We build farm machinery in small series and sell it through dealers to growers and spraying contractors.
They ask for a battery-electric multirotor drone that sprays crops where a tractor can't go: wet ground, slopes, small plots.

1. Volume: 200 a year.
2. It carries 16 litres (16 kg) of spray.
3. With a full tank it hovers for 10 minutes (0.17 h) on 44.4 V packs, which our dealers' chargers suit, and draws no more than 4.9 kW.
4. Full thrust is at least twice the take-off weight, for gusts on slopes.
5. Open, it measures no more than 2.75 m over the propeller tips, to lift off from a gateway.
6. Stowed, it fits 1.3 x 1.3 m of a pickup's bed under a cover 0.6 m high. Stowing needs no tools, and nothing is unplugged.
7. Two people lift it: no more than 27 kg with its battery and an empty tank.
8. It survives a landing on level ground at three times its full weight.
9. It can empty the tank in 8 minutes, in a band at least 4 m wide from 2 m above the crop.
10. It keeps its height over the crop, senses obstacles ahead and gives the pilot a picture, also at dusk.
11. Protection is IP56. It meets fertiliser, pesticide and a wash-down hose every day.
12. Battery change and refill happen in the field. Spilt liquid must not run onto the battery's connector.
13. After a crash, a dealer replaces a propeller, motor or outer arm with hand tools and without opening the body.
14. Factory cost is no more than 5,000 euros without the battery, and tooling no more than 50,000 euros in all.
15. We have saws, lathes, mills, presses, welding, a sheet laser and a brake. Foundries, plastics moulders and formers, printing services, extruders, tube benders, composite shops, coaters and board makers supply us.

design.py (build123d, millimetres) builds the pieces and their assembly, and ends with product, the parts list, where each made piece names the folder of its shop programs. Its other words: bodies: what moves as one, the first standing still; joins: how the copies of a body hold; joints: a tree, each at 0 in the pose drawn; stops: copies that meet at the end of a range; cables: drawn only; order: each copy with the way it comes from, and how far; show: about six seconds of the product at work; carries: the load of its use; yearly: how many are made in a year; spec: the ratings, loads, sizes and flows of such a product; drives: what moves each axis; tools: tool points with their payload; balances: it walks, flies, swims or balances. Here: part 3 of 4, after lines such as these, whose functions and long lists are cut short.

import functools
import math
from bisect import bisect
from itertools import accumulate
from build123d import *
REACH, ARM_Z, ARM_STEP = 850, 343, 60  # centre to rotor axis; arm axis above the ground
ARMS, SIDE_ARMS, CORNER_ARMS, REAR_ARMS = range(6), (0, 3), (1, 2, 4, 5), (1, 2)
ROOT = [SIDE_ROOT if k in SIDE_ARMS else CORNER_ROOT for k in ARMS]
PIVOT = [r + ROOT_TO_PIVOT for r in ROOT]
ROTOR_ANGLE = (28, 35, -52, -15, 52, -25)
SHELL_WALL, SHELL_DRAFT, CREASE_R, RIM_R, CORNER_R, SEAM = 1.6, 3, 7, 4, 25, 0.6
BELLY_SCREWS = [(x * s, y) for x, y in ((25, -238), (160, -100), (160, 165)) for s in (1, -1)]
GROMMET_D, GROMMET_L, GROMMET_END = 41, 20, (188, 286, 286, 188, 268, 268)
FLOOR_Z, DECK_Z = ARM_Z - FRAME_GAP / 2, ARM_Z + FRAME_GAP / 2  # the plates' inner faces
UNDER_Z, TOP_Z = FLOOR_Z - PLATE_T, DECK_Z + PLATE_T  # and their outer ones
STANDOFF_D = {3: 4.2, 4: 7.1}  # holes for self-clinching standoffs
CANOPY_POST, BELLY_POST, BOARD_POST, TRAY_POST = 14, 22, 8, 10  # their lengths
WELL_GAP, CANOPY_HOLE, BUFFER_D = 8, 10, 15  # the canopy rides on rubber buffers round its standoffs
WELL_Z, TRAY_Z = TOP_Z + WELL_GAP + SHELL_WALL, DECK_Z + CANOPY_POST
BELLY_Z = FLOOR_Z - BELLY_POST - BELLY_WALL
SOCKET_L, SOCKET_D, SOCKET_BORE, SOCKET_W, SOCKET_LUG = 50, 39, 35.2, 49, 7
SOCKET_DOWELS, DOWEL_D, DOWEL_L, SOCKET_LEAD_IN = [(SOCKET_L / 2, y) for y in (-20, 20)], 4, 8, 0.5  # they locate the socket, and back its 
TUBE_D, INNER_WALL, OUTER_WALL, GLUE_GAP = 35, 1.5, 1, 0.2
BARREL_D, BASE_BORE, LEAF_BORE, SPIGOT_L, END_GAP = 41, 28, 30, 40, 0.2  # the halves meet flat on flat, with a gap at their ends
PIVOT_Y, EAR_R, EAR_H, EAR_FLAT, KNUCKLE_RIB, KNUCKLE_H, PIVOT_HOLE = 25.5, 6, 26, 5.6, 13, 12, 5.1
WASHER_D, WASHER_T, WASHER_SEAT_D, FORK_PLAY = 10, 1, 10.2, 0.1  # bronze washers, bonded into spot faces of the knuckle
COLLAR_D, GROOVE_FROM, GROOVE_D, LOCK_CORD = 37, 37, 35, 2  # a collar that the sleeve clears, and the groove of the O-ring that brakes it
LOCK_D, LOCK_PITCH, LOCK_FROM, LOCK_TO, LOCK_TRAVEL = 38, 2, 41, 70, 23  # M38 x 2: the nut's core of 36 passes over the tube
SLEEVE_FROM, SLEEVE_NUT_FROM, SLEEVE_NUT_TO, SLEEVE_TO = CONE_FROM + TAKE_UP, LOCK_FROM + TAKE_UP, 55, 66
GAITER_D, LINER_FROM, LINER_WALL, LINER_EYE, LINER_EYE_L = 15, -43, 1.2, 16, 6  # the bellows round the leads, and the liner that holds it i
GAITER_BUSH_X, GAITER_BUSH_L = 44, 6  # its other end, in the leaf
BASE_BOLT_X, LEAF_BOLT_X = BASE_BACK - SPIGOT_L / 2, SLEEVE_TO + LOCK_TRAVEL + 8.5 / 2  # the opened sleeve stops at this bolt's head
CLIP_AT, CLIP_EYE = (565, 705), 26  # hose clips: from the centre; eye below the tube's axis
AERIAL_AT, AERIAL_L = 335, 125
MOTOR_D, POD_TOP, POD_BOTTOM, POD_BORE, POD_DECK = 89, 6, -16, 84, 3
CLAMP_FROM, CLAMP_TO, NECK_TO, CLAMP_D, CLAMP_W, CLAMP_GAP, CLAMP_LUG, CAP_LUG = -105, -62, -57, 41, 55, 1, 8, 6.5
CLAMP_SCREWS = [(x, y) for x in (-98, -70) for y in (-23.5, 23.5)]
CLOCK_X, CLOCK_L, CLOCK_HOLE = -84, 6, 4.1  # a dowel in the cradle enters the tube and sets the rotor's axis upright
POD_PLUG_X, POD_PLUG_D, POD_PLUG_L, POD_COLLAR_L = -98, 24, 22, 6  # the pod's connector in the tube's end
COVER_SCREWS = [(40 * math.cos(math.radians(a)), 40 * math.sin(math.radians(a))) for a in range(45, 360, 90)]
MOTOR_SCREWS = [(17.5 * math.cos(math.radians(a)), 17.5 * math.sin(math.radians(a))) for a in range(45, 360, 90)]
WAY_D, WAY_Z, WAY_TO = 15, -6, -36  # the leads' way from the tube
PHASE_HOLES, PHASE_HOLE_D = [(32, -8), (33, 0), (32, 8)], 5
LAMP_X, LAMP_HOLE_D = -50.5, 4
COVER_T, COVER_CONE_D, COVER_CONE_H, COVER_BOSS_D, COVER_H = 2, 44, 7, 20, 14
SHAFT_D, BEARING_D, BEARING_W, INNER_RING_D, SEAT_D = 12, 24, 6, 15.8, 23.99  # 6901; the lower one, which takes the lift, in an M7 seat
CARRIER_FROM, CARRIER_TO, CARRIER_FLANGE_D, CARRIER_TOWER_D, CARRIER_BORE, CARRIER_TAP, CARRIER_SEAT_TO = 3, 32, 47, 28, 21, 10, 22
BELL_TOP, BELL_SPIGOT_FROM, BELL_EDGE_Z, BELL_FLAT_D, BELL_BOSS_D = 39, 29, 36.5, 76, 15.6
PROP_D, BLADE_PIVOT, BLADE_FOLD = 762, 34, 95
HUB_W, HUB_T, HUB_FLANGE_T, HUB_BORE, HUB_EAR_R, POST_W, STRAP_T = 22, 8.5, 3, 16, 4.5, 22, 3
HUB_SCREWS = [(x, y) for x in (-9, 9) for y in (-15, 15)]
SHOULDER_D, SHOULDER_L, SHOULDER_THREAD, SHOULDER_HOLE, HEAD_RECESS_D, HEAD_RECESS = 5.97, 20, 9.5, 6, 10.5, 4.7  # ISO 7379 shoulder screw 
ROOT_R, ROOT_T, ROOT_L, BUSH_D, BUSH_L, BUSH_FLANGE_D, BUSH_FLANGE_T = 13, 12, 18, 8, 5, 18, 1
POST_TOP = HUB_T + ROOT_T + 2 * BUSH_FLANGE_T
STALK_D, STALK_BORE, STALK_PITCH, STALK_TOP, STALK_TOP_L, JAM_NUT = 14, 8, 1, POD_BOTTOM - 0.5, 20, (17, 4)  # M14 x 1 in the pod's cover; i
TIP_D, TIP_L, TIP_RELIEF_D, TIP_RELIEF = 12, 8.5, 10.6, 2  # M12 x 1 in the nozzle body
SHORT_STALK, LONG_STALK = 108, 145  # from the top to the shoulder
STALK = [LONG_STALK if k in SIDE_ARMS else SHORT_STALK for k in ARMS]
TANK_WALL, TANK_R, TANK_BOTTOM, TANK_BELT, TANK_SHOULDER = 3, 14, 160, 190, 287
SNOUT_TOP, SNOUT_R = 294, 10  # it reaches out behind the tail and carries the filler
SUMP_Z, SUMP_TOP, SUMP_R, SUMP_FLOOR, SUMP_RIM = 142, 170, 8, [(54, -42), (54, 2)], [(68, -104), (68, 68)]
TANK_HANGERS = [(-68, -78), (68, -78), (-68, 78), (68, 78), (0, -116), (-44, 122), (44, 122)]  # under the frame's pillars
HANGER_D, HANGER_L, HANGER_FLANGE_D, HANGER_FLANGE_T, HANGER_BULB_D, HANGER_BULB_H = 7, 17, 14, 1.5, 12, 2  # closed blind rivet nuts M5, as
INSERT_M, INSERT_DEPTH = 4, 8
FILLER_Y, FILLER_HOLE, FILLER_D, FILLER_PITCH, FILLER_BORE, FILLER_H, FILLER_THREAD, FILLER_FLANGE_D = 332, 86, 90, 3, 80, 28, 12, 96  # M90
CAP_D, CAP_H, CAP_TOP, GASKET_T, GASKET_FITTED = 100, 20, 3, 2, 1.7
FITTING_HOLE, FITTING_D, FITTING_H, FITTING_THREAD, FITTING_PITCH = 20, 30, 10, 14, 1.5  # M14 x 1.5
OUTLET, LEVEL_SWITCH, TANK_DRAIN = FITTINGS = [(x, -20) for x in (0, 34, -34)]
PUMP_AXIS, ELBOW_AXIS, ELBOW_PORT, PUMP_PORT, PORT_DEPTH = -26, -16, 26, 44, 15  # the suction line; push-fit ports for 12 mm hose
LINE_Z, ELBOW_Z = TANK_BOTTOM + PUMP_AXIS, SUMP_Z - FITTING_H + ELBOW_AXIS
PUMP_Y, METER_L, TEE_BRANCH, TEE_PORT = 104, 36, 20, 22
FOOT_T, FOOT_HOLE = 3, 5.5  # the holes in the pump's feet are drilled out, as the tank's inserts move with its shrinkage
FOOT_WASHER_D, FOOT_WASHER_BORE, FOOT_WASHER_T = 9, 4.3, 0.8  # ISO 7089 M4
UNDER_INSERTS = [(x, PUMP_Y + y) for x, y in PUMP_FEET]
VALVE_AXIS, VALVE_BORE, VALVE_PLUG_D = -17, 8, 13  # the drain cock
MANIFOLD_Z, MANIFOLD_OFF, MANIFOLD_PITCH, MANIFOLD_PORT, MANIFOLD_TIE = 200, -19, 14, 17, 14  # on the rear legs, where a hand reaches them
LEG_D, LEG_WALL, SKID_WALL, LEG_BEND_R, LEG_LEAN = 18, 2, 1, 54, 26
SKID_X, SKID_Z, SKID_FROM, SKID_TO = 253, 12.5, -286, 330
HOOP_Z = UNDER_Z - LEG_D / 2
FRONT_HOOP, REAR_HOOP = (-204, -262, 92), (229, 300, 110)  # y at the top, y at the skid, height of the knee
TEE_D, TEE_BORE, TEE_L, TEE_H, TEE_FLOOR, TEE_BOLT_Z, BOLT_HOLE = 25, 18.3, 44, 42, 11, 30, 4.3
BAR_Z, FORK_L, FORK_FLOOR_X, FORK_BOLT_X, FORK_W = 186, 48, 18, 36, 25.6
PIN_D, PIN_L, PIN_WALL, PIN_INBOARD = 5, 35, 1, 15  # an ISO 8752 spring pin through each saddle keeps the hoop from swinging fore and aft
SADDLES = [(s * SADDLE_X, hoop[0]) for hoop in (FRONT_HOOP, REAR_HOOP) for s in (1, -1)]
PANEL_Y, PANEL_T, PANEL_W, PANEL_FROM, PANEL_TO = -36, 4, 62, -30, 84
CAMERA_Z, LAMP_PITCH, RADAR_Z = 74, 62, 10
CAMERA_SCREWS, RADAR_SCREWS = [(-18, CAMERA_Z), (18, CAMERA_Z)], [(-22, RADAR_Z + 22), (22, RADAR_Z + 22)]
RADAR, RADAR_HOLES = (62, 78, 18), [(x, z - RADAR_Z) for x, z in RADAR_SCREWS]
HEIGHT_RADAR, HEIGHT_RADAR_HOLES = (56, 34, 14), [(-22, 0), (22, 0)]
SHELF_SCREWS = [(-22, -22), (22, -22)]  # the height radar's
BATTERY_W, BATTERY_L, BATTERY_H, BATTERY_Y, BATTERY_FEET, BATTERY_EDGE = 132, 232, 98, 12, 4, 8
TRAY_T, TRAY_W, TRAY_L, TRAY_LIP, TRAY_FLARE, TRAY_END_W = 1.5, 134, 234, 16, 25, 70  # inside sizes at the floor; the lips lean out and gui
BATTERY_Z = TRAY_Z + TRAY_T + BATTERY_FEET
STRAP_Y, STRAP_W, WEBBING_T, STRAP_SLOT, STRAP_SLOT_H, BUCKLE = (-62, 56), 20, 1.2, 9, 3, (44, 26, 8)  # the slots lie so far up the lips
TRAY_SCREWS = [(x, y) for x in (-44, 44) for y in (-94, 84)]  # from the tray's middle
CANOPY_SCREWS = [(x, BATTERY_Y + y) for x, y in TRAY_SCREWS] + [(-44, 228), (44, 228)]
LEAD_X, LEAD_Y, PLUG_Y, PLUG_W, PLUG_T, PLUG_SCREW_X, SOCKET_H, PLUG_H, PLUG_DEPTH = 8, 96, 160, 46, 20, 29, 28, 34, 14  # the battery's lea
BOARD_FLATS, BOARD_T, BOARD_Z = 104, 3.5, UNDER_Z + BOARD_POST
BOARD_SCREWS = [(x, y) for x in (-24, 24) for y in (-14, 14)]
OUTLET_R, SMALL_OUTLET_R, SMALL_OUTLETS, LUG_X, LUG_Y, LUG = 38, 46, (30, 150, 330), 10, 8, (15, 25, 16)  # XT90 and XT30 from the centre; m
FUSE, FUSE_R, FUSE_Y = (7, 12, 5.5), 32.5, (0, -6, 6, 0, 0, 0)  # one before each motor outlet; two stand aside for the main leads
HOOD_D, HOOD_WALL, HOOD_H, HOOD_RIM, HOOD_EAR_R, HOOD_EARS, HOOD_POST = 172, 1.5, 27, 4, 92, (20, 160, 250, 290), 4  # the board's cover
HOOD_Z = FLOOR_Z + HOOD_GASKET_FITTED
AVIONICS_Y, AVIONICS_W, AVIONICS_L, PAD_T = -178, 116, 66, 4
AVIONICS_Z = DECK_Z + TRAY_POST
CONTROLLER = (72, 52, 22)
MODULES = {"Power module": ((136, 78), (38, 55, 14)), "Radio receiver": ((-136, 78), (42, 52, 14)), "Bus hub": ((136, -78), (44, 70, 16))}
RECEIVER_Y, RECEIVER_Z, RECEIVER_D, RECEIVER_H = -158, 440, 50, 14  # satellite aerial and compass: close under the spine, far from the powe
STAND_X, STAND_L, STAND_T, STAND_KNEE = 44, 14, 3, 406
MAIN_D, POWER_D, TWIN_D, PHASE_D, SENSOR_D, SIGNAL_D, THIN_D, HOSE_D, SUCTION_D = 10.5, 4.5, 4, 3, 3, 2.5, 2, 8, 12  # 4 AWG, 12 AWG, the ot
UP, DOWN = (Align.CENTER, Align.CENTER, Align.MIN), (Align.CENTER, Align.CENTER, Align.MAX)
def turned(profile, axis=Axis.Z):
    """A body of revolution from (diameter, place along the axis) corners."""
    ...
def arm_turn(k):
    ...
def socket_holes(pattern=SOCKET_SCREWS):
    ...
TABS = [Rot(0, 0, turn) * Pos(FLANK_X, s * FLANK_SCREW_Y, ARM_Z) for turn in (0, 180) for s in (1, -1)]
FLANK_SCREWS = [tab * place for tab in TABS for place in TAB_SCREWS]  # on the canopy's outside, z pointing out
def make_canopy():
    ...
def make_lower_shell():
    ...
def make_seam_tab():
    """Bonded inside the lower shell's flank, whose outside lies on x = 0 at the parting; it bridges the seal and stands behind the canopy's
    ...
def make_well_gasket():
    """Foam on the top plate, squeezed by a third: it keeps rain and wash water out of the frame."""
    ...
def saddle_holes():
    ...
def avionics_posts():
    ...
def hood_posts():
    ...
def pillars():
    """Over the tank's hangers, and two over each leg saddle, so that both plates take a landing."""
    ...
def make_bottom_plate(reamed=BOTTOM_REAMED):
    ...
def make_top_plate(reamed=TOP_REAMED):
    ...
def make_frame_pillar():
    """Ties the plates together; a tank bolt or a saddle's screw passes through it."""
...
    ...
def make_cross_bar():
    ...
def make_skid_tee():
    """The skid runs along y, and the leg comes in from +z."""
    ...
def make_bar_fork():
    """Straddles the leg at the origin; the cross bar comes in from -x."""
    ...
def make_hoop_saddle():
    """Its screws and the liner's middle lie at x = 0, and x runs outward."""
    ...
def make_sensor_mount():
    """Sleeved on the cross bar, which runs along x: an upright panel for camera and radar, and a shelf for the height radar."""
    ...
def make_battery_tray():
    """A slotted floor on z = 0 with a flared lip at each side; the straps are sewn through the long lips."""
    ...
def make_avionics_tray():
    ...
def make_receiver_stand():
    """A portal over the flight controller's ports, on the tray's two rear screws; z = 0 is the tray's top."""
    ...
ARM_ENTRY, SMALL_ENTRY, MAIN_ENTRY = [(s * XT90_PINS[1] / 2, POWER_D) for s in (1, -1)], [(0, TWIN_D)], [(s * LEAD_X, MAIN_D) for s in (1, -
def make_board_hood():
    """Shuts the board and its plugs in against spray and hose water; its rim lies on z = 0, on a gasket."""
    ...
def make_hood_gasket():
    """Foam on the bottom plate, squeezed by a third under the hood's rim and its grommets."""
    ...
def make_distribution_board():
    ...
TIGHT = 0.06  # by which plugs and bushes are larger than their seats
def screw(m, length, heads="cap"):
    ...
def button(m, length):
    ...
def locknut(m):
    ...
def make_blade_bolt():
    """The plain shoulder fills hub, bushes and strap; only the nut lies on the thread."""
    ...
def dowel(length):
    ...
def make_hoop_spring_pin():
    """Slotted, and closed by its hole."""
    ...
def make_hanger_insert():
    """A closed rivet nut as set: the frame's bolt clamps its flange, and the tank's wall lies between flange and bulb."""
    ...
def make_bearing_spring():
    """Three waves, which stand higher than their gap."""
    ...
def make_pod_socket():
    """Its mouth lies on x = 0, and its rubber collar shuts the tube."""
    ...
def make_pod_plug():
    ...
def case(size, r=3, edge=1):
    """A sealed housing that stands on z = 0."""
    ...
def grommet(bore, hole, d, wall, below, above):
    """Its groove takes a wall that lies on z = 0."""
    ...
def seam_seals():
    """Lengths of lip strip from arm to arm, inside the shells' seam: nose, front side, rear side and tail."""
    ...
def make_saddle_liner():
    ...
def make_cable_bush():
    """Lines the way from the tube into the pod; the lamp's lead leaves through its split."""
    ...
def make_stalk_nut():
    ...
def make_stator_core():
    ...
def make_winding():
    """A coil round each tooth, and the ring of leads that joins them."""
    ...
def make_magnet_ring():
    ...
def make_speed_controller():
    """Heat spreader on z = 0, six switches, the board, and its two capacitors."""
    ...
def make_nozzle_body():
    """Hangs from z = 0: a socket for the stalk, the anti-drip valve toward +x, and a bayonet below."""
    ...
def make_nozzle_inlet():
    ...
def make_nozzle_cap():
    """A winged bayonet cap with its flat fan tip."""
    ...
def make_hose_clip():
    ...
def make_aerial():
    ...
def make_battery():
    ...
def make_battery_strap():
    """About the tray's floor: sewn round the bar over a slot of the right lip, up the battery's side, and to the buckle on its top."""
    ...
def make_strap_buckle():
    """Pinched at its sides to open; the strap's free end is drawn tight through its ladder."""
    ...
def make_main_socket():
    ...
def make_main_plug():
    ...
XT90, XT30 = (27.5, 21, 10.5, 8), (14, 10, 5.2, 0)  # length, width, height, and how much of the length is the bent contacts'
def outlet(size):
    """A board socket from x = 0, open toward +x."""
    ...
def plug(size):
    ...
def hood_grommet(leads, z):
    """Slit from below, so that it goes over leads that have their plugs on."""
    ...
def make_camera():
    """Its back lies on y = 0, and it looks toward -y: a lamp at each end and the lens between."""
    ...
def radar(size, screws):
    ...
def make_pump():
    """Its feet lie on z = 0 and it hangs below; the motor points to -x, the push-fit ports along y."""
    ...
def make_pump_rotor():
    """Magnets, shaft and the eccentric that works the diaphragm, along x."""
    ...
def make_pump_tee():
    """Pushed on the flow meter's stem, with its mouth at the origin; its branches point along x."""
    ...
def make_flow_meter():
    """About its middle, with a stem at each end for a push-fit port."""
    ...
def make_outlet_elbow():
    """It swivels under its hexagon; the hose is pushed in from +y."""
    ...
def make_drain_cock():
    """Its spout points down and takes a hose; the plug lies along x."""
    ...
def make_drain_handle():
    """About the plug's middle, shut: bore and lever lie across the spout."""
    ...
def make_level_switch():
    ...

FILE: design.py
def make_manifold():
    """Its saddle lies on a leg that runs along z; the inlet points down and three outlets up."""
    ports = [(x * MANIFOLD_PITCH, 1) for x in (-1, 0, 1)] + [(0, -1)]
    with BuildPart() as manifold:
        Cylinder(LEG_D / 2 + 1.5, 2 * MANIFOLD_TIE + 8)
        Box(8, -MANIFOLD_OFF, 12, align=(Align.CENTER, Align.MAX, Align.CENTER))
        Cylinder(LEG_D / 2, 2 * MANIFOLD_TIE + 8, mode=Mode.SUBTRACT)
        split(bisect_by=Plane.XZ)
        with Locations((0, MANIFOLD_OFF)):
            Cylinder(7, 2 * MANIFOLD_PITCH + 14, rotation=(0, 90, 0))
            for r, length, mode in ((6.5, MANIFOLD_PORT, Mode.ADD), (2.5, MANIFOLD_PORT, Mode.SUBTRACT)):
                with Locations(*[Location((x, 0, 0), (90 - 90 * way, 0, 0)) for x, way in ports]):
                    Cylinder(r, length, align=UP, mode=mode)
            with Locations(*[(x, 0, way * (MANIFOLD_PORT - 5)) for x, way in ports]):
                Cylinder(HOSE_D / 2, 10, mode=Mode.SUBTRACT)
            Cylinder(3, 2 * MANIFOLD_PITCH + 6, rotation=(0, 90, 0), mode=Mode.SUBTRACT)
    return manifold.part


def make_manifold_tie():
    """Round the saddle in front, and the bare leg behind."""
    with BuildPart() as tie:
        with BuildSketch():
            for r, mode in ((LEG_D / 2 + 1.1, Mode.ADD), (LEG_D / 2, Mode.SUBTRACT)):
                with BuildLine():
                    ThreePointArc((r + 1.5, 0), (0, -r - 1.5), (-r - 1.5, 0))
                    ThreePointArc((-r - 1.5, 0), (0, r), (r + 1.5, 0))
                make_face(mode=mode)
        extrude(amount=2.4, both=True)
    return tie.part


# ======== Places

FLIP = Rot(180, 0, 0)
ARM = [arm_turn(k) * Pos(0, 0, ARM_Z) for k in ARMS]
SOCKET = [ARM[k] * Pos(ROOT[k], 0) for k in ARMS]
HINGE = [ARM[k] * Pos(PIVOT[k], 0) for k in ARMS]
MOTOR = [ARM[k] * Pos(REACH, 0) for k in ARMS]
BELL = [Pos(MOTOR[k].position) * Rot(0, 0, ROTOR_ANGLE[k]) for k in ARMS]
HUB = [bell * Pos(0, 0, BELL_TOP) for bell in BELL]
BLADE_BOLT = [[hub * Rot(0, 0, turn) * Pos(BLADE_PIVOT, 0) for turn in (0, 180)] for hub in HUB]
BLADE_SEAT = Pos(0, 0, HUB_T + BUSH_FLANGE_T + ROOT_T / 2)
NOZZLE = [MOTOR[k] * Pos(0, 0, STALK_TOP - STALK[k]) for k in ARMS]

BEARING_Z = (CARRIER_FROM, CARRIER_TO - BEARING_W)
TEES = [tee_place(s, hoop[1]) for s in (1, -1) for hoop in (FRONT_HOOP, REAR_HOOP)]
BAR = Location(bar_plane())
FORKS = [BAR * Rot(0, 0, turn) * Pos(BAR_X, 0) for turn in (0, 180)]
FORK_BOLTS = ((BAR_X - FORK_BOLT_X, TEE_D), (BAR_X, FORK_W))
SENSORS = Pos(0, BAR_Y, BAR_Z)
PANEL = SENSORS * Pos(0, PANEL_Y - PANEL_T)
PUMP, METER = Pos(0, PUMP_Y, TANK_BOTTOM), Pos(0, PUMP_Y + PUMP_PORT + METER_L / 2, LINE_Z)
PUMP_TEE, ELBOW, DRAIN = METER * Pos(0, METER_L / 2), Pos(*OUTLET, SUMP_Z - FITTING_H), Pos(*TANK_DRAIN, SUMP_Z - FITTING_H)
MANIFOLDS = [on_rear_leg(s, MANIFOLD_Z) for s in (1, -1)]
FILLER = Pos(0, FILLER_Y, SNOUT_TOP)
FILLER_CAP = FILLER * Pos(0, 0, FILLER_H + GASKET_FITTED)
TRAY = Pos(0, BATTERY_Y, TRAY_Z)
OTHER_SIDE = Pos(0, 0, 2 * ARM_Z) * Rot(0, 180, 0)
BOARD_TOP = BOARD_Z + BOARD_T
TERMINAL_Z = BOARD_TOP + MAIN_D / 2
SADDLE = [Pos(x, y, HOOP_Z) * Rot(0, 0, 180 * (x < 0)) for x, y in SADDLES]
HOOD = Pos(0, 0, HOOD_Z)
OUTLETS = [arm_turn(k) * Pos(OUTLET_R, 0, BOARD_TOP) for k in ARMS]
FUSES = [arm_turn(k) * Pos(FUSE_R, FUSE_Y[k], BOARD_TOP) for k in ARMS]
SMALL = [Rot(0, 0, turn) * Pos(SMALL_OUTLET_R, 0, BOARD_TOP) for turn in SMALL_OUTLETS]
CONTROLLER_Z = AVIONICS_Z + TRAY_T + PAD_T
ACROSS_X, ACROSS_Y = Rot(0, 90, 0), Rot(90, 0, 0)  # z along +x; z along -y

if __name__ == "__main__":
    socket, inner_tube, long_tube, short_tube = make_arm_socket(), make_inner_tube(), make_long_tube(), make_short_tube()
    side_base, corner_base, leaf, sleeve, pillar = make_side_hinge_base(), make_corner_hinge_base(), make_hinge_leaf(), make_lock_sleeve(), make_frame_pillar()
    mount, clamp_cap, cover, carrier, bell = make_motor_mount(), make_clamp_cap(), make_pod_cover(), make_stator_carrier(), make_bell_cap()
    shaft, spacer, hub, strap = make_motor_shaft(), make_bearing_spacer(), make_propeller_hub(), make_hub_strap()
    left_blade, right_blade, short_stalk, long_stalk = make_anticlockwise_blade(), make_clockwise_blade(), make_short_stalk(), make_long_stalk()
    skid, tee, fork, saddle, spring_pin, fitting = make_skid(), make_skid_tee(), make_bar_fork(), make_hoop_saddle(), make_hoop_spring_pin(), make_tank_fitting()
    core, winding, magnets, controller = make_stator_core(), make_winding(), make_magnet_ring(), make_speed_controller()
    nozzle, inlet, nozzle_cap, clip, aerial = make_nozzle_body(), make_nozzle_inlet(), make_nozzle_cap(), make_hose_clip(), make_aerial()
    manifold, battery_strap, lamp, lens = make_manifold(), make_battery_strap(), case((11, 22, 8), 4, 2.5), turned([(0, 0), (21, 0), (21, 3), (12, 5), (0, 5.5)])
    fold_liner, pod_socket, pod_plug, blade_bolt, wave_spring = make_fold_liner(), make_pod_socket(), make_pod_plug(), make_blade_bolt(), make_bearing_spring()
    hanger, buckle, manifold_tie, long_dowel, short_dowel = make_hanger_insert(), make_strap_buckle(), make_manifold_tie(), dowel(DOWEL_L), dowel(CLOCK_L)
    lock_ring, bellows_bush = Torus((GROOVE_D + LOCK_CORD) / 2, LOCK_CORD / 2), ring(LEAF_BORE + TIGHT, GAITER_D, GAITER_BUSH_L)
    outer_ring, inner_ring = ring(BEARING_D, INNER_RING_D + 0.1, BEARING_W), ring(INNER_RING_D, SHAFT_D, BEARING_W)
    washer = turned([(5.3, 0), (WASHER_D, 0), (WASHER_D, WASHER_T - 0.3), (WASHER_D - 1, WASHER_T), (5.3, WASHER_T)])
    end_washer, wide_washer, rubber_washer, foot_washer = ring(15, 5.3, 1.2), ring(BUFFER_D, 4.3, 1.2), ring(8, 3, WASHER_T), ring(FOOT_WASHER_D, FOOT_WASHER_BORE, FOOT_WASHER_T)
    bush = turned([(SHOULDER_HOLE + 0.03, -BUSH_L), (BUSH_D + TIGHT, -BUSH_L), (BUSH_D + TIGHT, 0), (BUSH_FLANGE_D, 0), (BUSH_FLANGE_D, BUSH_FLANGE_T), (SHOULDER_HOLE + 0.03, BUSH_FLANGE_T)])
    arm_grommet = ring(GROMMET_D, TUBE_D - 0.5, GROMMET_L)
    insert, tab_insert = (turned([(m, 0), (m + 1, 0), (m + 1, -deep), (m, -deep)]) for m, deep in ((INSERT_M, INSERT_DEPTH), (3, 4)))
    seam_tab = make_seam_tab()
    post = {(m, l): ring(STANDOFF_D[m], m, l) for m, l in ((3, BELLY_POST), (3, BOARD_POST), (3, TRAY_POST), (4, CANOPY_POST))}
    skid_plug = turned([(0, -12), (LEG_D - 2 * SKID_WALL + TIGHT, -12), (LEG_D - 2 * SKID_WALL + TIGHT, 0), (LEG_D, 0), (LEG_D, 3), (12, 6), (0, 7)])
    cable_bush, liner, stalk_nut, (nose_seal, front_seal, rear_seal, tail_seal) = make_cable_bush(), make_saddle_liner(), make_stalk_nut(), seam_seals()
    buffer = grommet(STANDOFF_D[4] - TIGHT, CANOPY_HOLE, BUFFER_D, SHELL_WALL, WELL_GAP, TRAY_Z - WELL_Z + 0.5)  # 0.5 higher than its standoff
    lead_grommet, air_valve = grommet(3.2, PHASE_HOLE_D, 7, POD_DECK, 0.8, 0.8), grommet(3, VENT_D, 9, CAP_TOP, 2, 1)
    strainer = turned([(FILLER_BORE + 1.8, 0), (FILLER_BORE + 1.8, -3), (FILLER_BORE - 2, -3), (FILLER_BORE - 10, -55), (8, -55), (8, -54), (FILLER_BORE - 12, -54), (FILLER_BORE - 4, 0)])
    xt90, xt90_plug, xt30, xt30_plug, lug, fuse = outlet(XT90), plug(XT90), outlet(XT30), plug(XT30), case(LUG, 1), case(FUSE, 1, 0.5)
    motor_entry, small_entry = hood_grommet(ARM_ENTRY, BOARD_TOP + XT90[2] / 2), hood_grommet(SMALL_ENTRY, BOARD_TOP + XT30[2] / 2)
    assembly = Compound(children=[
        Location((0, 0, UNDER_Z)) * make_bottom_plate(),  # Bottom plate-1
        Location((0, 0, DECK_Z)) * make_top_plate(),  # Top plate-1
        *[Pos(x, y, FLOOR_Z) * pillar for x, y in pillars()],  # Frame pillar
        Location() * make_canopy(),  # Canopy-1
        Location() * make_lower_shell(),  # Lower shell-1
        Location() * nose_seal,  # Nose seal-1
        Location() * tail_seal,  # Tail seal-1
        *[place * front_seal for place in (Location(), OTHER_SIDE)],  # Front side seal
        *[place * rear_seal for place in (Location(), OTHER_SIDE)],  # Rear side seal
        *[place * seam_tab for place in TABS],  # Seam tab
        *[place * Pos(0, 0, -SHELL_WALL) * tab_insert for place in FLANK_SCREWS],  # Tab insert
        *[place * button(3, 6) for place in FLANK_SCREWS],  # Flank screw
        Pos(0, 0, TOP_Z) * make_well_gasket(),  # Well gasket-1
        *[Pos(x, y, FLOOR_Z) * FLIP * post[3, BELLY_POST] for x, y in BELLY_SCREWS],  # Shell standoff
        *[Pos(x, y, BELLY_Z) * FLIP * rubber_washer for x, y in BELLY_SCREWS],  # Shell washer
        *[Pos(x, y, BELLY_Z - WASHER_T) * FLIP * button(3, 8) for x, y in BELLY_SCREWS],  # Shell screw
        *[Pos(x, y, DECK_Z) * post[4, CANOPY_POST] for x, y in CANOPY_SCREWS],  # Canopy standoff
        *[TRAY * Pos(x, y, TRAY_T) * button(4, 10) for x, y in TRAY_SCREWS],  # Canopy screw
        *[Pos(x, y, TRAY_Z + 1.2) * button(4, 10) for x, y in CANOPY_SCREWS[len(TRAY_SCREWS):]],  # Canopy screw
        *[Pos(x, y, TRAY_Z) * wide_washer for x, y in CANOPY_SCREWS[len(TRAY_SCREWS):]],  # Canopy washer
        *[Pos(x, y, TOP_Z + WELL_GAP) * buffer for x, y in CANOPY_SCREWS],  # Canopy buffer
        # arms
        *[place * socket for place in SOCKET],  # Arm socket
        *[place * Pos(x, y, z) * long_dowel for place in SOCKET for z in (UNDER_Z - ARM_Z, TOP_Z - ARM_Z - DOWEL_L) for x, y in SOCKET_DOWELS],  # Socket dowel
        *[Pos(x, y, TOP_Z) * button(4, 8) for x, y in socket_holes()],  # Top screw
        *[Pos(x, y, UNDER_Z) * FLIP * button(4, 8) for x, y in socket_holes()],  # Bottom screw
        *[place * Pos(SOCKET_L / 2, -SOCKET_D / 2) * ACROSS_Y * screw(5, 50) for place in SOCKET],  # Socket bolt
        *[place * Pos(SOCKET_L / 2, SOCKET_D / 2) * ACROSS_Y * FLIP * locknut(5) for place in SOCKET],  # Socket nut
        *[place * inner_tube for place in SOCKET],  # Inner tube
        *[ARM[k] * Pos(GROMMET_END[k] - GROMMET_L, 0) * ACROSS_X * arm_grommet for k in ARMS],  # Arm grommet
        *[HINGE[k] * side_base for k in SIDE_ARMS],  # Side hinge base
        *[HINGE[k] * corner_base for k in CORNER_ARMS],  # Corner hinge base
        *[place * leaf for place in HINGE],  # Hinge leaf
        *[place * sleeve for place in HINGE],  # Lock sleeve
        *[place * Pos((GROOVE_FROM + LOCK_FROM) / 2, 0) * ACROSS_X * lock_ring for place in HINGE],  # Lock O-ring
        *[place * fold_liner for place in HINGE],  # Fold liner
        *[place * Pos(GAITER_BUSH_X, 0) * ACROSS_X * bellows_bush for place in HINGE],  # Bellows bush
        *[place * Pos(0, PIVOT_Y) * side * Pos(0, 0, KNUCKLE_H / 2) * washer for place in HINGE for side in (FLIP, Location())],  # Pivot washer
        *[place * Pos(0, PIVOT_Y, EAR_H / 2) * screw(5, 35) for place in HINGE],  # Pivot bolt
        *[place * Pos(0, PIVOT_Y, -EAR_H / 2) * FLIP * locknut(5) for place in HINGE],  # Pivot nut
        *[place * Pos(x, 0, TUBE_D / 2) * screw(5, 45) for place in HINGE for x in (BASE_BOLT_X, LEAF_BOLT_X)],  # Cross bolt
        *[place * Pos(x, 0, -TUBE_D / 2) * FLIP * Rot(0, 0, 30) * locknut(5) for place in HINGE for x in (BASE_BOLT_X, LEAF_BOLT_X)],  # Cross nut
        *[HINGE[k] * Pos(LOCK_TO, 0) * long_tube for k in SIDE_ARMS],  # Long outer tube
        *[HINGE[k] * Pos(LOCK_TO, 0) * short_tube for k in CORNER_ARMS],  # Short outer tube
        *[place * Pos(x, 0) * clip for place in ARM for x in CLIP_AT],  # Hose clip
        *[ARM[k] * Pos(AERIAL_AT, 0) * aerial for k in REAR_ARMS],  # Aerial
        # motors
        *[place * Pos(POD_PLUG_X, 0) * pod_socket for place in MOTOR],  # Pod socket
        *[place * Pos(POD_PLUG_X, 0) * pod_plug for place in MOTOR],  # Pod plug
        *[place * mount for place in MOTOR],  # Motor mount
        *[place * Pos(CLOCK_X, 0, -CLAMP_D / 2) * short_dowel for place in MOTOR],  # Mount dowel
        *[place * Pos(CLAMP_TO, 0, WAY_Z) * cable_bush for place in MOTOR],  # Cable bush
        *[place * Pos(x, y, POD_TOP - POD_DECK) * lead_grommet for place in MOTOR for x, y in PHASE_HOLES],  # Lead grommet
        *[place * clamp_cap for place in MOTOR],  # Clamp cap
        *[place * Pos(x, y, CAP_LUG) * screw(3, 14) for place in MOTOR for x, y in CLAMP_SCREWS],  # Clamp screw
        *[place * cover for place in MOTOR],  # Pod cover
        *[place * Pos(x, y, POD_BOTTOM - COVER_T) * FLIP * button(3, 10) for place in MOTOR for x, y in COVER_SCREWS],  # Cover screw
        *[place * Pos(0, 0, POD_BOTTOM) * controller for place in MOTOR],  # Speed controller
        *[place * Pos(LAMP_X, 0, POD_BOTTOM) * FLIP * lamp for place in MOTOR],  # Position lamp
        *[place * carrier for place in MOTOR],  # Stator carrier
        *[place * Pos(x, y, POD_TOP - POD_DECK) * FLIP * button(4, 10) for place in MOTOR for x, y in MOTOR_SCREWS],  # Motor screw
        *[place * core for place in MOTOR],  # Stator core
        *[place * winding for place in MOTOR],  # Stator winding
        *[place * Pos(0, 0, z) * outer_ring for place in MOTOR for z in BEARING_Z],  # Bearing outer ring
        *[place * Pos(0, 0, z) * inner_ring for place in BELL for z in BEARING_Z],  # Bearing inner ring
        *[place * Pos(0, 0, PRELOAD_Z) * wave_spring for place in MOTOR],  # Bearing spring
        *[place * Pos(0, 0, CARRIER_FROM + BEARING_W) * spacer for place in BELL],  # Bearing spacer
        *[place * magnets for place in BELL],  # Magnet ring
        *[place * bell for place in BELL],  # Bell cap
        *[place * shaft for place in BELL],  # Motor shaft
        *[place * Pos(0, 0, CARRIER_FROM - 1.2) * end_washer for place in BELL],  # Shaft washer
        *[place * Pos(0, 0, CARRIER_FROM - 1.2) * FLIP * button(5, 10) for place in BELL],  # Shaft screw
        # propellers
        *[place * hub for place in HUB],  # Propeller hub
        *[place * Pos(x, y, HUB_FLANGE_T) * screw(3, 8) for place in HUB for x, y in HUB_SCREWS],  # Hub screw
        *[place * Pos(0, 0, POST_TOP) * strap for place in HUB],  # Hub strap
        *[place * Pos(0, 0, HEAD_RECESS) * FLIP * blade_bolt for pair in BLADE_BOLT for place in pair],  # Blade bolt
        *[place * Pos(0, 0, POST_TOP + STRAP_T) * locknut(5) for pair in BLADE_BOLT for place in pair],  # Blade nut
        *[place * BLADE_SEAT * side * Pos(0, 0, ROOT_T / 2) * bush for pair in BLADE_BOLT for place in pair for side in (FLIP, Location())],  # Blade bush
        *[place * BLADE_SEAT * left_blade for pair in BLADE_BOLT[0::2] for place in pair],  # Anticlockwise blade
        *[place * BLADE_SEAT * right_blade for pair in BLADE_BOLT[1::2] for place in pair],  # Clockwise blade
        # nozzles
        *[NOZZLE[k] * Pos(0, 0, LONG_STALK) * long_stalk for k in SIDE_ARMS],  # Long stalk
        *[NOZZLE[k] * Pos(0, 0, SHORT_STALK) * short_stalk for k in CORNER_ARMS],  # Short stalk
        *[place * Pos(0, 0, POD_BOTTOM - COVER_H) * stalk_nut for place in MOTOR],  # Stalk nut
        *[place * nozzle for place in NOZZLE],  # Nozzle body
        *[place * inlet for place in NOZZLE],  # Nozzle inlet
        *[place * nozzle_cap for place in NOZZLE],  # Nozzle cap
        # undercarriage
        Location() * make_front_hoop(),  # Front hoop-1
        Location() * make_rear_hoop(),  # Rear hoop-1
        *[place * saddle for place in SADDLE],  # Hoop saddle
        *[place * liner for place in SADDLE],  # Saddle liner
        *[place * Pos(-PIN_INBOARD, 0) * ACROSS_Y * spring_pin for place in SADDLE],  # Hoop spring pin
        *[Pos(x, y, TOP_Z) * screw(4, 55) for x, y in saddle_holes()],  # Saddle screw
        *[place * tee for place in TEES],  # Skid tee
        *[tee_place(s, SKID_FROM) * Rot(0, 0, 90) * skid for s in (1, -1)],  # Skid
        *[Pos(s * SKID_X, y, SKID_Z) * Rot(turn, 0, 0) * skid_plug for s in (1, -1) for y, turn in ((SKID_FROM, 90), (SKID_TO, -90))],  # Skid plug
        *[place * Pos(TEE_D / 2, 0, z) * ACROSS_X * button(4, 35) for place in TEES for z in (0, TEE_BOLT_Z)],  # Tee bolt
        *[place * Pos(-TEE_D / 2, 0, z) * ACROSS_X * FLIP * locknut(4) for place in TEES for z in (0, TEE_BOLT_Z)],  # Tee nut
        BAR * Pos(-BAR_L / 2, 0) * make_cross_bar(),  # Cross bar-1
        *[place * fork for place in FORKS],  # Bar fork
        *[BAR * Pos(s * x, -w / 2) * ACROSS_Y * button(4, 35) for x, w in FORK_BOLTS for s in (1, -1)],  # Bar bolt
        *[BAR * Pos(s * x, w / 2) * ACROSS_Y * FLIP * locknut(4) for x, w in FORK_BOLTS for s in (1, -1)],  # Bar nut
        *[BAR * Pos(x - BAR_L / 2, 0, TEE_D / 2) * button(4, 35) for x, d in BAR_MIDDLE_HOLES],  # Bar bolt
        *[BAR * Pos(x - BAR_L / 2, 0, -TEE_D / 2) * FLIP * locknut(4) for x, d in BAR_MIDDLE_HOLES],  # Bar nut
        # sensors
        SENSORS * make_sensor_mount(),  # Sensor mount-1
        PANEL * Pos(0, 0, CAMERA_Z) * make_camera(),  # Camera-1
        *[PANEL * Pos(s * LAMP_PITCH / 2, -21, CAMERA_Z) * ACROSS_Y * lens for s in (1, -1)],  # Lamp lens
        PANEL * Pos(0, 0, RADAR_Z) * ACROSS_Y * radar(RADAR, RADAR_HOLES),  # Forward radar-1
        SENSORS * Pos(0, SHELF_SCREWS[0][1], PANEL_FROM) * FLIP * radar(HEIGHT_RADAR, HEIGHT_RADAR_HOLES),  # Height radar-1
        *[SENSORS * Pos(x, PANEL_Y, z) * ACROSS_Y * FLIP * button(3, 10) for x, z in CAMERA_SCREWS + RADAR_SCREWS],  # Sensor screw
        *[SENSORS * Pos(x, y, PANEL_FROM + PANEL_T) * button(3, 10) for x, y in SHELF_SCREWS],  # Sensor screw
        # tank and pump
        Location() * make_tank(),  # Tank-1
        *[Pos(x, y, UNDER_Z) * hanger for x, y in TANK_HANGERS],  # Hanger insert
        *[Pos(x, y, TOP_Z) * screw(5, 60) for x, y in TANK_HANGERS],  # Tank bolt
        *[Pos(x, y, TANK_BOTTOM) * FLIP * insert for x, y in UNDER_INSERTS],  # Tank insert
        *[Pos(x, y, TANK_BOTTOM - FOOT_T) * FLIP * foot_washer for x, y in UNDER_INSERTS],  # Foot washer
        *[Pos(x, y, TANK_BOTTOM - FOOT_T - FOOT_WASHER_T) * FLIP * button(4, 10) for x, y in UNDER_INSERTS],  # Foot screw
        FILLER * make_filler_neck(),  # Filler neck-1
        FILLER * Pos(0, 0, FILLER_H) * strainer,  # Strainer-1
        FILLER_CAP * make_filler_cap(),  # Filler cap-1
        FILLER_CAP * air_valve,  # Air valve-1
        FILLER_CAP * Pos(0, 0, -GASKET_T) * ring(CAP_RELIEF_D, FILLER_BORE - 2, GASKET_T),  # Cap gasket-1
        *[Pos(x, y, SUMP_Z) * fitting for x, y in FITTINGS],  # Tank fitting
        ELBOW * make_outlet_elbow(),  # Outlet elbow-1
        Pos(*LEVEL_SWITCH, SUMP_Z - FITTING_H) * make_level_switch(),  # Level switch-1
        DRAIN * make_drain_cock(),  # Drain cock-1
        DRAIN * Pos(0, 0, VALVE_AXIS) * make_drain_handle(),  # Drain handle-1
        PUMP * make_pump(),  # Pump-1
        PUMP * Pos(0, 0, PUMP_AXIS) * make_pump_rotor(),  # Pump rotor-1
        METER * make_flow_meter(),  # Flow meter-1
        PUMP_TEE * make_pump_tee(),  # Pump tee-1
        *[place * manifold for place in MANIFOLDS],  # Manifold
        *[place * Pos(0, 0, s * MANIFOLD_TIE) * manifold_tie for place in MANIFOLDS for s in (1, -1)],  # Manifold tie
        # battery and electrics
        TRAY * make_battery_tray(),  # Battery tray-1
        Pos(0, BATTERY_Y, BATTERY_Z) * make_battery(),  # Battery-1
        *[TRAY * Pos(0, y) * Rot(0, 0, turn) * battery_strap for y in STRAP_Y for turn in (0, 180)],  # Battery strap
        *[Pos(0, BATTERY_Y + y, BATTERY_Z + BATTERY_H) * buckle for y in STRAP_Y],  # Strap buckle
        Pos(0, PLUG_Y, TOP_Z) * make_main_socket(),  # Main socket-1
        *[Pos(s * PLUG_SCREW_X, PLUG_Y, DECK_Z) * FLIP * button(3, 8) for s in (1, -1)],  # Main socket screw
        Pos(0, PLUG_Y, TOP_Z + SOCKET_H) * make_main_plug(),  # Main plug-1
        Pos(0, 0, BOARD_Z) * make_distribution_board(),  # Distribution board-1
        *[Pos(x, y, UNDER_Z) * post[3, BOARD_POST] for x, y in BOARD_SCREWS],  # Board standoff
        *[Pos(x, y, BOARD_TOP) * button(3, 8) for x, y in BOARD_SCREWS],  # Board screw
        *[place * xt90 for place in OUTLETS],  # Motor outlet
        *[place * fuse for place in FUSES],  # Motor fuse
        *[place * xt90_plug for place in OUTLETS],  # Motor plug
        *[place * xt30 for place in SMALL],  # Accessory outlet
        *[place * xt30_plug for place in SMALL],  # Accessory plug
        *[Pos(s * LUG_X, LUG_Y, BOARD_TOP) * lug for s in (1, -1)],  # Main terminal
        Pos(0, 0, FLOOR_Z) * make_hood_gasket(),  # Hood gasket-1
        HOOD * make_board_hood(),  # Board hood-1
        *[HOOD * arm_turn(k) * motor_entry for k in ARMS],  # Motor lead grommet
        *[HOOD * Rot(0, 0, turn) * small_entry for turn in SMALL_OUTLETS],  # Accessory lead grommet
        HOOD * Rot(0, 0, 90) * hood_grommet(MAIN_ENTRY, TERMINAL_Z),  # Main lead grommet-1
        *[Pos(x, y, UNDER_Z) * post[3, BOARD_POST] for x, y in hood_posts()],  # Hood standoff
        *[Pos(x, y, BOARD_Z + HOOD_POST) * button(3, 10) for x, y in hood_posts()],  # Hood screw
        Pos(0, AVIONICS_Y, AVIONICS_Z) * make_avionics_tray(),  # Avionics tray-1
        *[Pos(x, y, DECK_Z) * post[3, TRAY_POST] for x, y in avionics_posts()],  # Tray standoff
        *[Pos(x, y, AVIONICS_Z + TRAY_T) * button(3, 8) for x, y in avionics_posts() if y < AVIONICS_Y],  # Tray screw
        Pos(0, AVIONICS_Y, AVIONICS_Z + TRAY_T) * make_receiver_stand(),  # Receiver stand-1
        *[Pos(x, y, AVIONICS_Z + TRAY_T + STAND_T) * button(3, 10) for x, y in avionics_posts() if y > AVIONICS_Y],  # Stand screw
        Pos(0, AVIONICS_Y, CONTROLLER_Z - PAD_T) * case((66, 46, PAD_T), 3, 0.3),  # Damping pad-1
        Pos(0, AVIONICS_Y, CONTROLLER_Z) * case(CONTROLLER),  # Flight controller-1
        Pos(*MODULES["Power module"][0], TOP_Z) * case(MODULES["Power module"][1]),  # Power module-1
        Pos(*MODULES["Radio receiver"][0], TOP_Z) * case(MODULES["Radio receiver"][1]),  # Radio receiver-1

        Pos(*MODULES["Bus hub"][0], TOP_Z) * case(MODULES["Bus hub"][1]),  # Bus hub-1
        Pos(0, RECEIVER_Y, RECEIVER_Z) * case((RECEIVER_D, RECEIVER_D, RECEIVER_H), RECEIVER_D / 2, 4),  # Satellite receiver-1
    ])


# ======== The product


def each(name, count):
    return [f"{name}-{n + 1}" for n in range(count)]


def of(name, k, count=1):
    """The copies of a piece that belong to arm k."""
    return [f"{name}-{k * count + n + 1}" for n in range(count)]


def one(name, k):
    return f"{name}-{k + 1}"


def by_length(name, k):
    return f"Long {name}-{SIDE_ARMS.index(k) + 1}" if k in SIDE_ARMS else f"Short {name}-{CORNER_ARMS.index(k) + 1}"


def base(k):
    return f"Side hinge base-{SIDE_ARMS.index(k) + 1}" if k in SIDE_ARMS else f"Corner hinge base-{CORNER_ARMS.index(k) + 1}"


def blades(k):
    return of("Clockwise blade" if k % 2 else "Anticlockwise blade", k // 2, 2)


def at(place, x=0, y=0, z=0):
    return [round(v, 3) for v in (place * Pos(x, y, z)).position]


def way(place, x=0, y=0, z=0):
    return [round(v, 6) for v in ((place * Pos(x, y, z)).position - place.position).normalized()]


def made(folder, material, finish, **more):
    return {"folder": folder, "material": material, "finish": finish, **more}


def unit(name, finish, grams, material="ABS", **more):
    return {"bought": name, "finish": finish, "material": material, "grams": grams, **more}


def thread(male, d, pitch, start, end):
    return {"male": male, "d": d, "pitch": pitch, "from": list(start), "to": list(end)}


ALLOY, EXTRUDED, BLACK, BLUE, SHELL_BLUE, NYLON = "aluminium 6061-T6", "aluminium 6063-T6", "#1b1b1e anodised aluminium", "#1f86d8 anodised aluminium", "#0f62d6 plastic", "black plastic"
MOTOR_KIT = "frameless outer-rotor brushless motor 8118, 100 rpm/V, 48 V 3 kW, 36 slots and 42 poles"
PUMP_UNIT = "diaphragm pump with brushless motor 48 V 60 W, 5 L/min, 0.35 MPa, 12 mm push-fit ports, IP67"
NOZZLE_UNIT = "anti-drip nozzle body with 8 mm hose inlet and 110-015 flat fan cap"
CAMERA_UNIT = "FPV camera with two LED lamps, 12 V 10 W"
STAINLESS = {"material": "stainless steel 304", "finish": "stainless steel"}  # the spray corrodes plated steel
HIGH_TENSILE, ZINC_FLAKE = ("Blade nut", "Pivot bolt", "Pivot nut"), {"finish": "zinc steel"}  # but these are class 10.9 and 10, zinc flake coated
DRAIN_UNIT = "quarter-turn drain cock M14x1.5 with its seal, 8 mm bore, friction seats and end stops"
BEARING_UNIT = "sealed stainless ball bearing 6901-2RS, 12 x 24 x 6"
HOOPS = ("Front hoop-1", "Rear hoop-1")
SEALS = {"Nose seal": 1, "Tail seal": 1, "Front side seal": 2, "Rear side seal": 2}
STANDARD = {
    "STANDOFF M3x22": ["Shell standoff"], "STANDOFF M4x14": ["Canopy standoff"], "STANDOFF M3x8": ["Board standoff", "Hood standoff"], "STANDOFF M3x10": ["Tray standoff"],
    "ISO7380 M3x8": ["Shell screw", "Main socket screw", "Board screw", "Tray screw"], "ISO7380 M3x10": ["Sensor screw", "Cover screw", "Hood screw", "Stand screw"],
    "ISO7380 M4x8": ["Top screw", "Bottom screw"], "ISO7380 M4x10": ["Canopy screw", "Motor screw", "Foot screw"], "ISO7380 M4x35": ["Tee bolt", "Bar bolt"],
    "ISO7380 M5x10": ["Shaft screw"], "ISO4762 M3x8": ["Hub screw"], "ISO4762 M3x14": ["Clamp screw"], "ISO4762 M4x55": ["Saddle screw"],
    "ISO4762 M5x35": ["Pivot bolt"], "ISO4762 M5x45": ["Cross bolt"], "ISO4762 M5x50": ["Socket bolt"], "ISO4762 M5x60": ["Tank bolt"],
    "ISO10511 M4": ["Tee nut", "Bar nut"], "ISO7040 M5": ["Socket nut", "Pivot nut", "Cross nut", "Blade nut"], "ISO7089 M4": ["Foot washer"],
    "ISO2338 4x8": ["Socket dowel"], "ISO2338 4x6": ["Mount dowel"], "INSERT M4x8": ["Tank insert"], "INSERT M3x4": ["Tab insert"], "ISO7380 M3x6": ["Flank screw"], "ORING 35x2": ["Lock O-ring"],
}


def stalk_threads(length):
    return [thread(True, STALK_D, STALK_PITCH, (0, 0, 0), (0, 0, -STALK_TOP_L)), thread(True, TIP_D, STALK_PITCH, (0, 0, -length - TIP_L), (0, 0, -length - TIP_RELIEF))]


pieces = {
    "Canopy": made("canopy", "ASA", SHELL_BLUE),
    "Lower shell": made("lower_shell", "ASA", SHELL_BLUE),
    "Seam tab": made("seam_tab", "PA12", NYLON),
    "Bottom plate": made("bottom_plate", ALLOY, BLACK),
    "Top plate": made("top_plate", ALLOY, BLACK),
    "Frame pillar": made("frame_pillar", ALLOY, BLACK),
    "Well gasket": made("well_gasket", "foam", "black foam"),  # closed-cell EPDM
    "Arm socket": made("arm_socket", EXTRUDED, BLACK),
    "Inner tube": made("inner_tube", ALLOY, BLACK),
    "Long outer tube": made("long_tube", ALLOY, BLACK),
    "Short outer tube": made("short_tube", ALLOY, BLACK),
    "Side hinge base": made("side_hinge_base", ALLOY, BLACK),
    "Corner hinge base": made("corner_hinge_base", ALLOY, BLACK),
    "Hinge leaf": made("hinge_leaf", ALLOY, BLACK, threads=[thread(True, LOCK_D, LOCK_PITCH, (LOCK_TO, 0, 0), (LOCK_FROM, 0, 0))]),
    "Lock sleeve": made("lock_sleeve", ALLOY, BLACK, threads=[thread(False, LOCK_D, LOCK_PITCH, (SLEEVE_NUT_TO, 0, 0), (SLEEVE_NUT_FROM, 0, 0))]),
    "Fold liner": made("fold_liner", "PA12", NYLON),
    "Motor mount": made("motor_mount", ALLOY, BLUE),
    "Clamp cap": made("clamp_cap", EXTRUDED, BLUE),
    "Pod cover": made("pod_cover", ALLOY, BLUE, threads=[thread(False, STALK_D, STALK_PITCH, (0, 0, POD_BOTTOM - COVER_H), (0, 0, POD_BOTTOM))]),
    "Stator carrier": made("stator_carrier", ALLOY, "anodised aluminium"),
    "Bell cap": made("bell_cap", ALLOY, BLUE),
    "Motor shaft": made("motor_shaft", "stainless steel 303", "stainless steel"),
    "Bearing spacer": made("bearing_spacer", ALLOY, "aluminium"),
    "Propeller hub": made("propeller_hub", ALLOY, BLACK),
    "Hub strap": made("hub_strap", ALLOY, BLACK),
    "Anticlockwise blade": made("anticlockwise_blade", "PA6-GF30", "#b4b2b6 plastic"),
    "Clockwise blade": made("clockwise_blade", "PA6-GF30", "#b4b2b6 plastic"),
    "Long stalk": made("long_stalk", ALLOY, BLACK, threads=stalk_threads(LONG_STALK)),
    "Short stalk": made("short_stalk", ALLOY, BLACK, threads=stalk_threads(SHORT_STALK)),
    "Front hoop": made("front_hoop", ALLOY, BLACK),
    "Rear hoop": made("rear_hoop", ALLOY, BLACK),
    "Hoop saddle": made("hoop_saddle", EXTRUDED, BLACK),
    "Skid": made("skid", ALLOY, BLACK),
    "Cross bar": made("cross_bar", ALLOY, BLACK),
    "Skid tee": made("skid_tee", "PA12", NYLON),
    "Bar fork": made("bar_fork", "PA12", NYLON),
    "Sensor mount": made("sensor_mount", "PA12", NYLON),
    "Tank": made("tank", "HDPE", "#ecebe6 plastic"),
    "Filler neck": made("filler_neck", "HDPE", "#ecebe6 plastic", threads=[thread(True, FILLER_D, FILLER_PITCH, (0, 0, FILLER_H), (0, 0, FILLER_H - FILLER_THREAD))]),
    "Filler cap": made("filler_cap", "HDPE", NYLON, threads=[thread(False, FILLER_D, FILLER_PITCH, (0, 0, CAP_TOP - CAP_H), (0, 0, -CAP_RELIEF))]),
    "Tank fitting": made("tank_fitting", "HDPE", "#ecebe6 plastic"),
    "Battery tray": made("battery_tray", "aluminium 5052-H32", BLACK),
    "Avionics tray": made("avionics_tray", ALLOY, BLACK),
    "Distribution board": made("distribution_board", "FR4", "black"),
    "Board hood": made("board_hood", "PA12", NYLON),
    "Hood gasket": made("hood_gasket", "foam", "black foam"),  # closed-cell EPDM
    "Receiver stand": made("receiver_stand", "PA12", NYLON),
    **{name: {"bought": size, **(ZINC_FLAKE if name in HIGH_TENSILE else STAINLESS if size.startswith("ISO") else {})} for size, names in STANDARD.items() for name in names},
    "Bearing outer ring": unit(BEARING_UNIT, "stainless steel", 7, "stainless steel 420"),
    "Bearing inner ring": unit(BEARING_UNIT, "stainless steel", 3.5, "stainless steel 420"),
    "Bearing spring": unit("wave washer 20.5 x 23.6 x 0.4 for a 24 mm bearing, 1.5 high when free, 35 N at 1 mm", "stainless steel", 0.3, "stainless spring steel 301", flexible=True),
    "Blade bolt": unit("shoulder screw ISO 7379 6 x 20, M5, class 12.9, zinc flake coated", "zinc steel", 8, "alloy steel 42CrMo4",
                       threads=[thread(True, 5, 0.8, (0, 0, -SHOULDER_L - SHOULDER_THREAD), (0, 0, -SHOULDER_L))]),
    "Hanger insert": unit("closed blind rivet nut M5 with a large sealing flange, for plastics", "stainless steel", 4, "stainless steel 316", set=True,
                          threads=[thread(False, 5, 0.8, (0, 0, -HANGER_FLANGE_T - TANK_WALL - HANGER_BULB_H), (0, 0, 1 - HANGER_FLANGE_T - HANGER_L))]),
    "Hoop spring pin": unit("slotted spring pin ISO 8752 5 x 35, stainless", "stainless steel", 3.5, "stainless spring steel 301"),
    "Shaft washer": unit("large washer ISO 7093, 5.3 x 15 x 1.2", "stainless steel", 1.5, "stainless steel 304"),
    "Canopy washer": unit("wide washer 4.3 x 15 x 1.2", "stainless steel", 1.5, "stainless steel 304"),
    "Pivot washer": unit("ground and chamfered thrust washer 5.3 x 10 x 1", "bronze", 0.5, "phosphor bronze"),
    "Stalk nut": unit("thin lock nut M14x1, 17 across flats", BLACK, 1, ALLOY, threads=[thread(False, STALK_D, STALK_PITCH, (0, 0, 0), (0, 0, -JAM_NUT[1]))]),
    "Canopy buffer": unit("rubber buffer grommet 7 x 15 x 12.5 for a 10 mm hole", "black rubber", 2, "rubber EPDM"),
    "Lead grommet": unit("grommet for a 3 mm lead in a 5 mm hole", "black rubber", 0.1, "silicone"),
    "Saddle liner": unit("rubber strip 20 x 1.5, cut to length", "black rubber", 1.6, "rubber EPDM"),
    **{name: unit(f"rubber lip strip 10 x 2, cut to length for the {name.lower()}", "black rubber", 5, "rubber EPDM") for name in SEALS},
    "Air valve": unit("duckbill valve for a 6 mm hole: lets air in, and no liquid out", "black rubber", 0.3, "silicone"),
    "Shell washer": unit("rubber washer 3 x 8 x 1", "black rubber", 0.1, "rubber EPDM"),
    "Blade bush": unit("flanged polymer bearing bush 6 x 8 x 6, flange 18 x 1", "dark grey plastic", 0.5, "PA6-GF30"),
    "Bellows bush": unit("rubber bush 15 x 30 x 6", "black rubber", 3.5, "rubber EPDM"),
    "Motor lead grommet": unit("slit cable grommet for two 4.5 mm leads", "black rubber", 3, "rubber EPDM"),
    "Accessory lead grommet": unit("slit cable grommet for one 4 mm lead", "black rubber", 1.5, "rubber EPDM"),
    "Main lead grommet": unit("slit cable grommet for two 10.5 mm leads", "black rubber", 4.5, "rubber EPDM"),
    "Arm grommet": unit("rubber sleeve 35 x 41 x 20", "black rubber", 8, "rubber EPDM"),
    "Cable bush": unit("split nylon cable bush 21 long for a 15 mm hole", NYLON, 0.9, "PA6"),
    "Hose clip": unit("hose clip for 35 mm tube and 8 mm hose", NYLON, 3, "PA6"),
    "Skid plug": unit("ribbed tube plug 18", NYLON, 2, "LDPE"),
    "Stator core": unit(MOTOR_KIT, "steel", 210, "electrical steel M270-35A"),
    "Stator winding": unit(MOTOR_KIT, "copper", 110, "copper"),
    "Magnet ring": unit(MOTOR_KIT, "#c4c6ca paint", 135, "mild steel S235"),
    "Speed controller": unit("potted field-oriented speed controller 12S 80 A", "dark green plastic", 50, "FR4"),
    "Position lamp": unit("green LED position lamp 5 V 1 W", "#35d04a plastic", 3, "PC"),
    "Nozzle body": unit(NOZZLE_UNIT, NYLON, 22, "PP", threads=[thread(False, TIP_D, STALK_PITCH, (0, 0, 0), (0, 0, -9))]),
    "Nozzle inlet": unit(NOZZLE_UNIT, "brass", 12, "brass CW617N"),
    "Nozzle cap": unit(NOZZLE_UNIT, "#128a48 plastic", 8, "acetal (POM)"),
    "Strainer": unit("filler strainer basket 80 mm, 50 mesh", "light grey plastic", 16, "PP"),
    "Cap gasket": unit("flat gasket 78 x 90.6 x 2", "black rubber", 4, "rubber EPDM"),
    "Outlet elbow": unit("swivelling push-fit elbow M14x1.5 for 12 mm hose, with its seal", NYLON, 18, "acetal (POM)", threads=[thread(True, FITTING_THREAD, FITTING_PITCH, (0, 0, 9), (0, 0, 0))]),
    "Level switch": unit("optical level switch M14x1.5, 5 V, with its seal", NYLON, 12, "PP", threads=[thread(True, FITTING_THREAD, FITTING_PITCH, (0, 0, 10), (0, 0, 0))]),
    "Drain cock": unit(DRAIN_UNIT, NYLON, 14, "PP", threads=[thread(True, FITTING_THREAD, FITTING_PITCH, (0, 0, 9), (0, 0, 0))]),
    "Drain handle": unit(DRAIN_UNIT, NYLON, 5, "acetal (POM)"),
    "Flow meter": unit("turbine flow meter with 12 mm stems, 0.3 to 10 L/min, 1 MPa, 5 V", NYLON, 45, "acetal (POM)"),
    "Pump": unit(PUMP_UNIT, NYLON, 300, "PA6-GF30"),
    "Pump rotor": unit(PUMP_UNIT, "steel", 90, "stainless steel 420"),
    "Pump tee": unit("push-fit tee 12 to 8 mm", NYLON, 14, "acetal (POM)"),
    "Manifold": unit("push-fit manifold with a tube saddle, four ports of 8 mm", NYLON, 20, "acetal (POM)"),
    "Manifold tie": unit("cable tie 4.8 mm", NYLON, 0.5, "PA6"),
    "Camera": unit(CAMERA_UNIT, NYLON, 85, threads=[thread(False, 3, 0.5, (x, 0, 0), (x, -8, 0)) for x, z in CAMERA_SCREWS]),
    "Lamp lens": unit(CAMERA_UNIT, "#f2f0e2 plastic", 2, "PC"),
    "Forward radar": unit("24 GHz obstacle radar, 12 V 2 W, CAN", NYLON, 80, threads=[thread(False, 3, 0.5, (x, y, 0), (x, y, 8)) for x, y in RADAR_HOLES]),
    "Height radar": unit("24 GHz height radar, 12 V 1.5 W, CAN", NYLON, 45, threads=[thread(False, 3, 0.5, (x, y, 0), (x, y, 8)) for x, y in HEIGHT_RADAR_HOLES]),
    "Aerial": unit("2.4 GHz whip aerial with clamp for 35 mm tube", NYLON, 18),
    "Battery": unit("lithium battery pack 12S 44.4 V 22 Ah 25 C, two 6S bricks in a thin aluminium case, with protection board, 250 A slow fuse and thermistor", "#d2d2d8 paint", 6100, ALLOY),
    "Battery strap": unit("polyester webbing 20 mm with a sewn eye", "light grey fabric", 4, "fabric"),
    "Strap buckle": unit("side-release buckle with ladder lock for 20 mm webbing, 700 N", "light grey plastic", 6, "acetal (POM)"),
    "Main socket": unit("sealed keyed anti-spark panel socket for 4 AWG, 250 A, 450 A for 30 s", NYLON, 42, "PA6-GF30 V0", threads=[thread(False, 3, 0.5, (s * PLUG_SCREW_X, 0, 0), (s * PLUG_SCREW_X, 0, 7)) for s in (1, -1)]),
    "Main plug": unit("sealed keyed anti-spark plug for 4 AWG, 250 A, 450 A for 30 s", NYLON, 44, "PA6-GF30 V0"),
    "Main terminal": unit("tinned copper board terminal for 4 AWG, 250 A, 450 A for 30 s", "tin", 22, "copper"),
    "Motor outlet": unit("XT90PW board socket 90 A", "yellow plastic", 8, "PA6 V0"),
    "Motor plug": unit("XT90 plug 90 A", "yellow plastic", 7, "PA6 V0"),
    "Motor fuse": unit("surface-mount fuse 80 A, 75 V DC", "white plastic", 1.5, "FR4"),
    "Pod socket": unit("sealed keyed cable socket 2 x 80 A + 2 signals, snap-in crimp contacts, with a rubber collar for a 33 mm bore", NYLON, 14, "PA6-GF30 V0"),
    "Pod plug": unit("sealed keyed cable plug 2 x 80 A + 2 signals, snap-in crimp contacts", NYLON, 11, "PA6-GF30 V0"),
    "Accessory outlet": unit("XT30PW-F board socket 15 A", "yellow plastic", 2, "PA6 V0"),
    "Accessory plug": unit("XT30 plug 15 A", "yellow plastic", 2, "PA6 V0"),
    "Damping pad": unit("adhesive damping pad 66 x 46 x 4", "grey foam", 3, "foam"),
    "Flight controller": unit("crop spraying flight controller with inertial unit and barometer, 5 V 5 W", "black paint", 90, ALLOY),
    "Power module": unit("power module 12S to 5 V 5 A, fused", "black paint", 40, ALLOY),
    "Radio receiver": unit("2.4 GHz control and video receiver 5 V 3 W", "dark grey paint", 35, ALLOY),
    "Bus hub": unit("CAN hub with 12S to 12 V 4 A converter, fused", NYLON, 55),
    "Satellite receiver": unit("satellite receiver with compass, 5 V 0.5 W", "white plastic", 40),
}

bodies = {"frame": ["Bottom plate-1"], "pump shaft": ["Pump rotor-1"], "filler cap": ["Filler cap-1", "Cap gasket-1", "Air valve-1"], "drain handle": ["Drain handle-1"]}
joins, joints, stops, drives = [], [], [], []
LOCK_TURN = 360 * LOCK_TRAVEL / LOCK_PITCH
# For folding, each hub stands across its arm and both blades lie back along it
STOWED = {f"rotor {k + 1}": (ARM_STEP * k - ROTOR_ANGLE[k] + 180) % 180 - 90 for k in ARMS}
for k in ARMS:
    lead_side = 1 if (ROTOR_ANGLE[k] + STOWED[f"rotor {k + 1}"] - ARM_STEP * k) % 360 == 90 else -1
    STOWED |= {f"blade {k + 1}a": 90 * lead_side, f"blade {k + 1}b": -90 * lead_side}
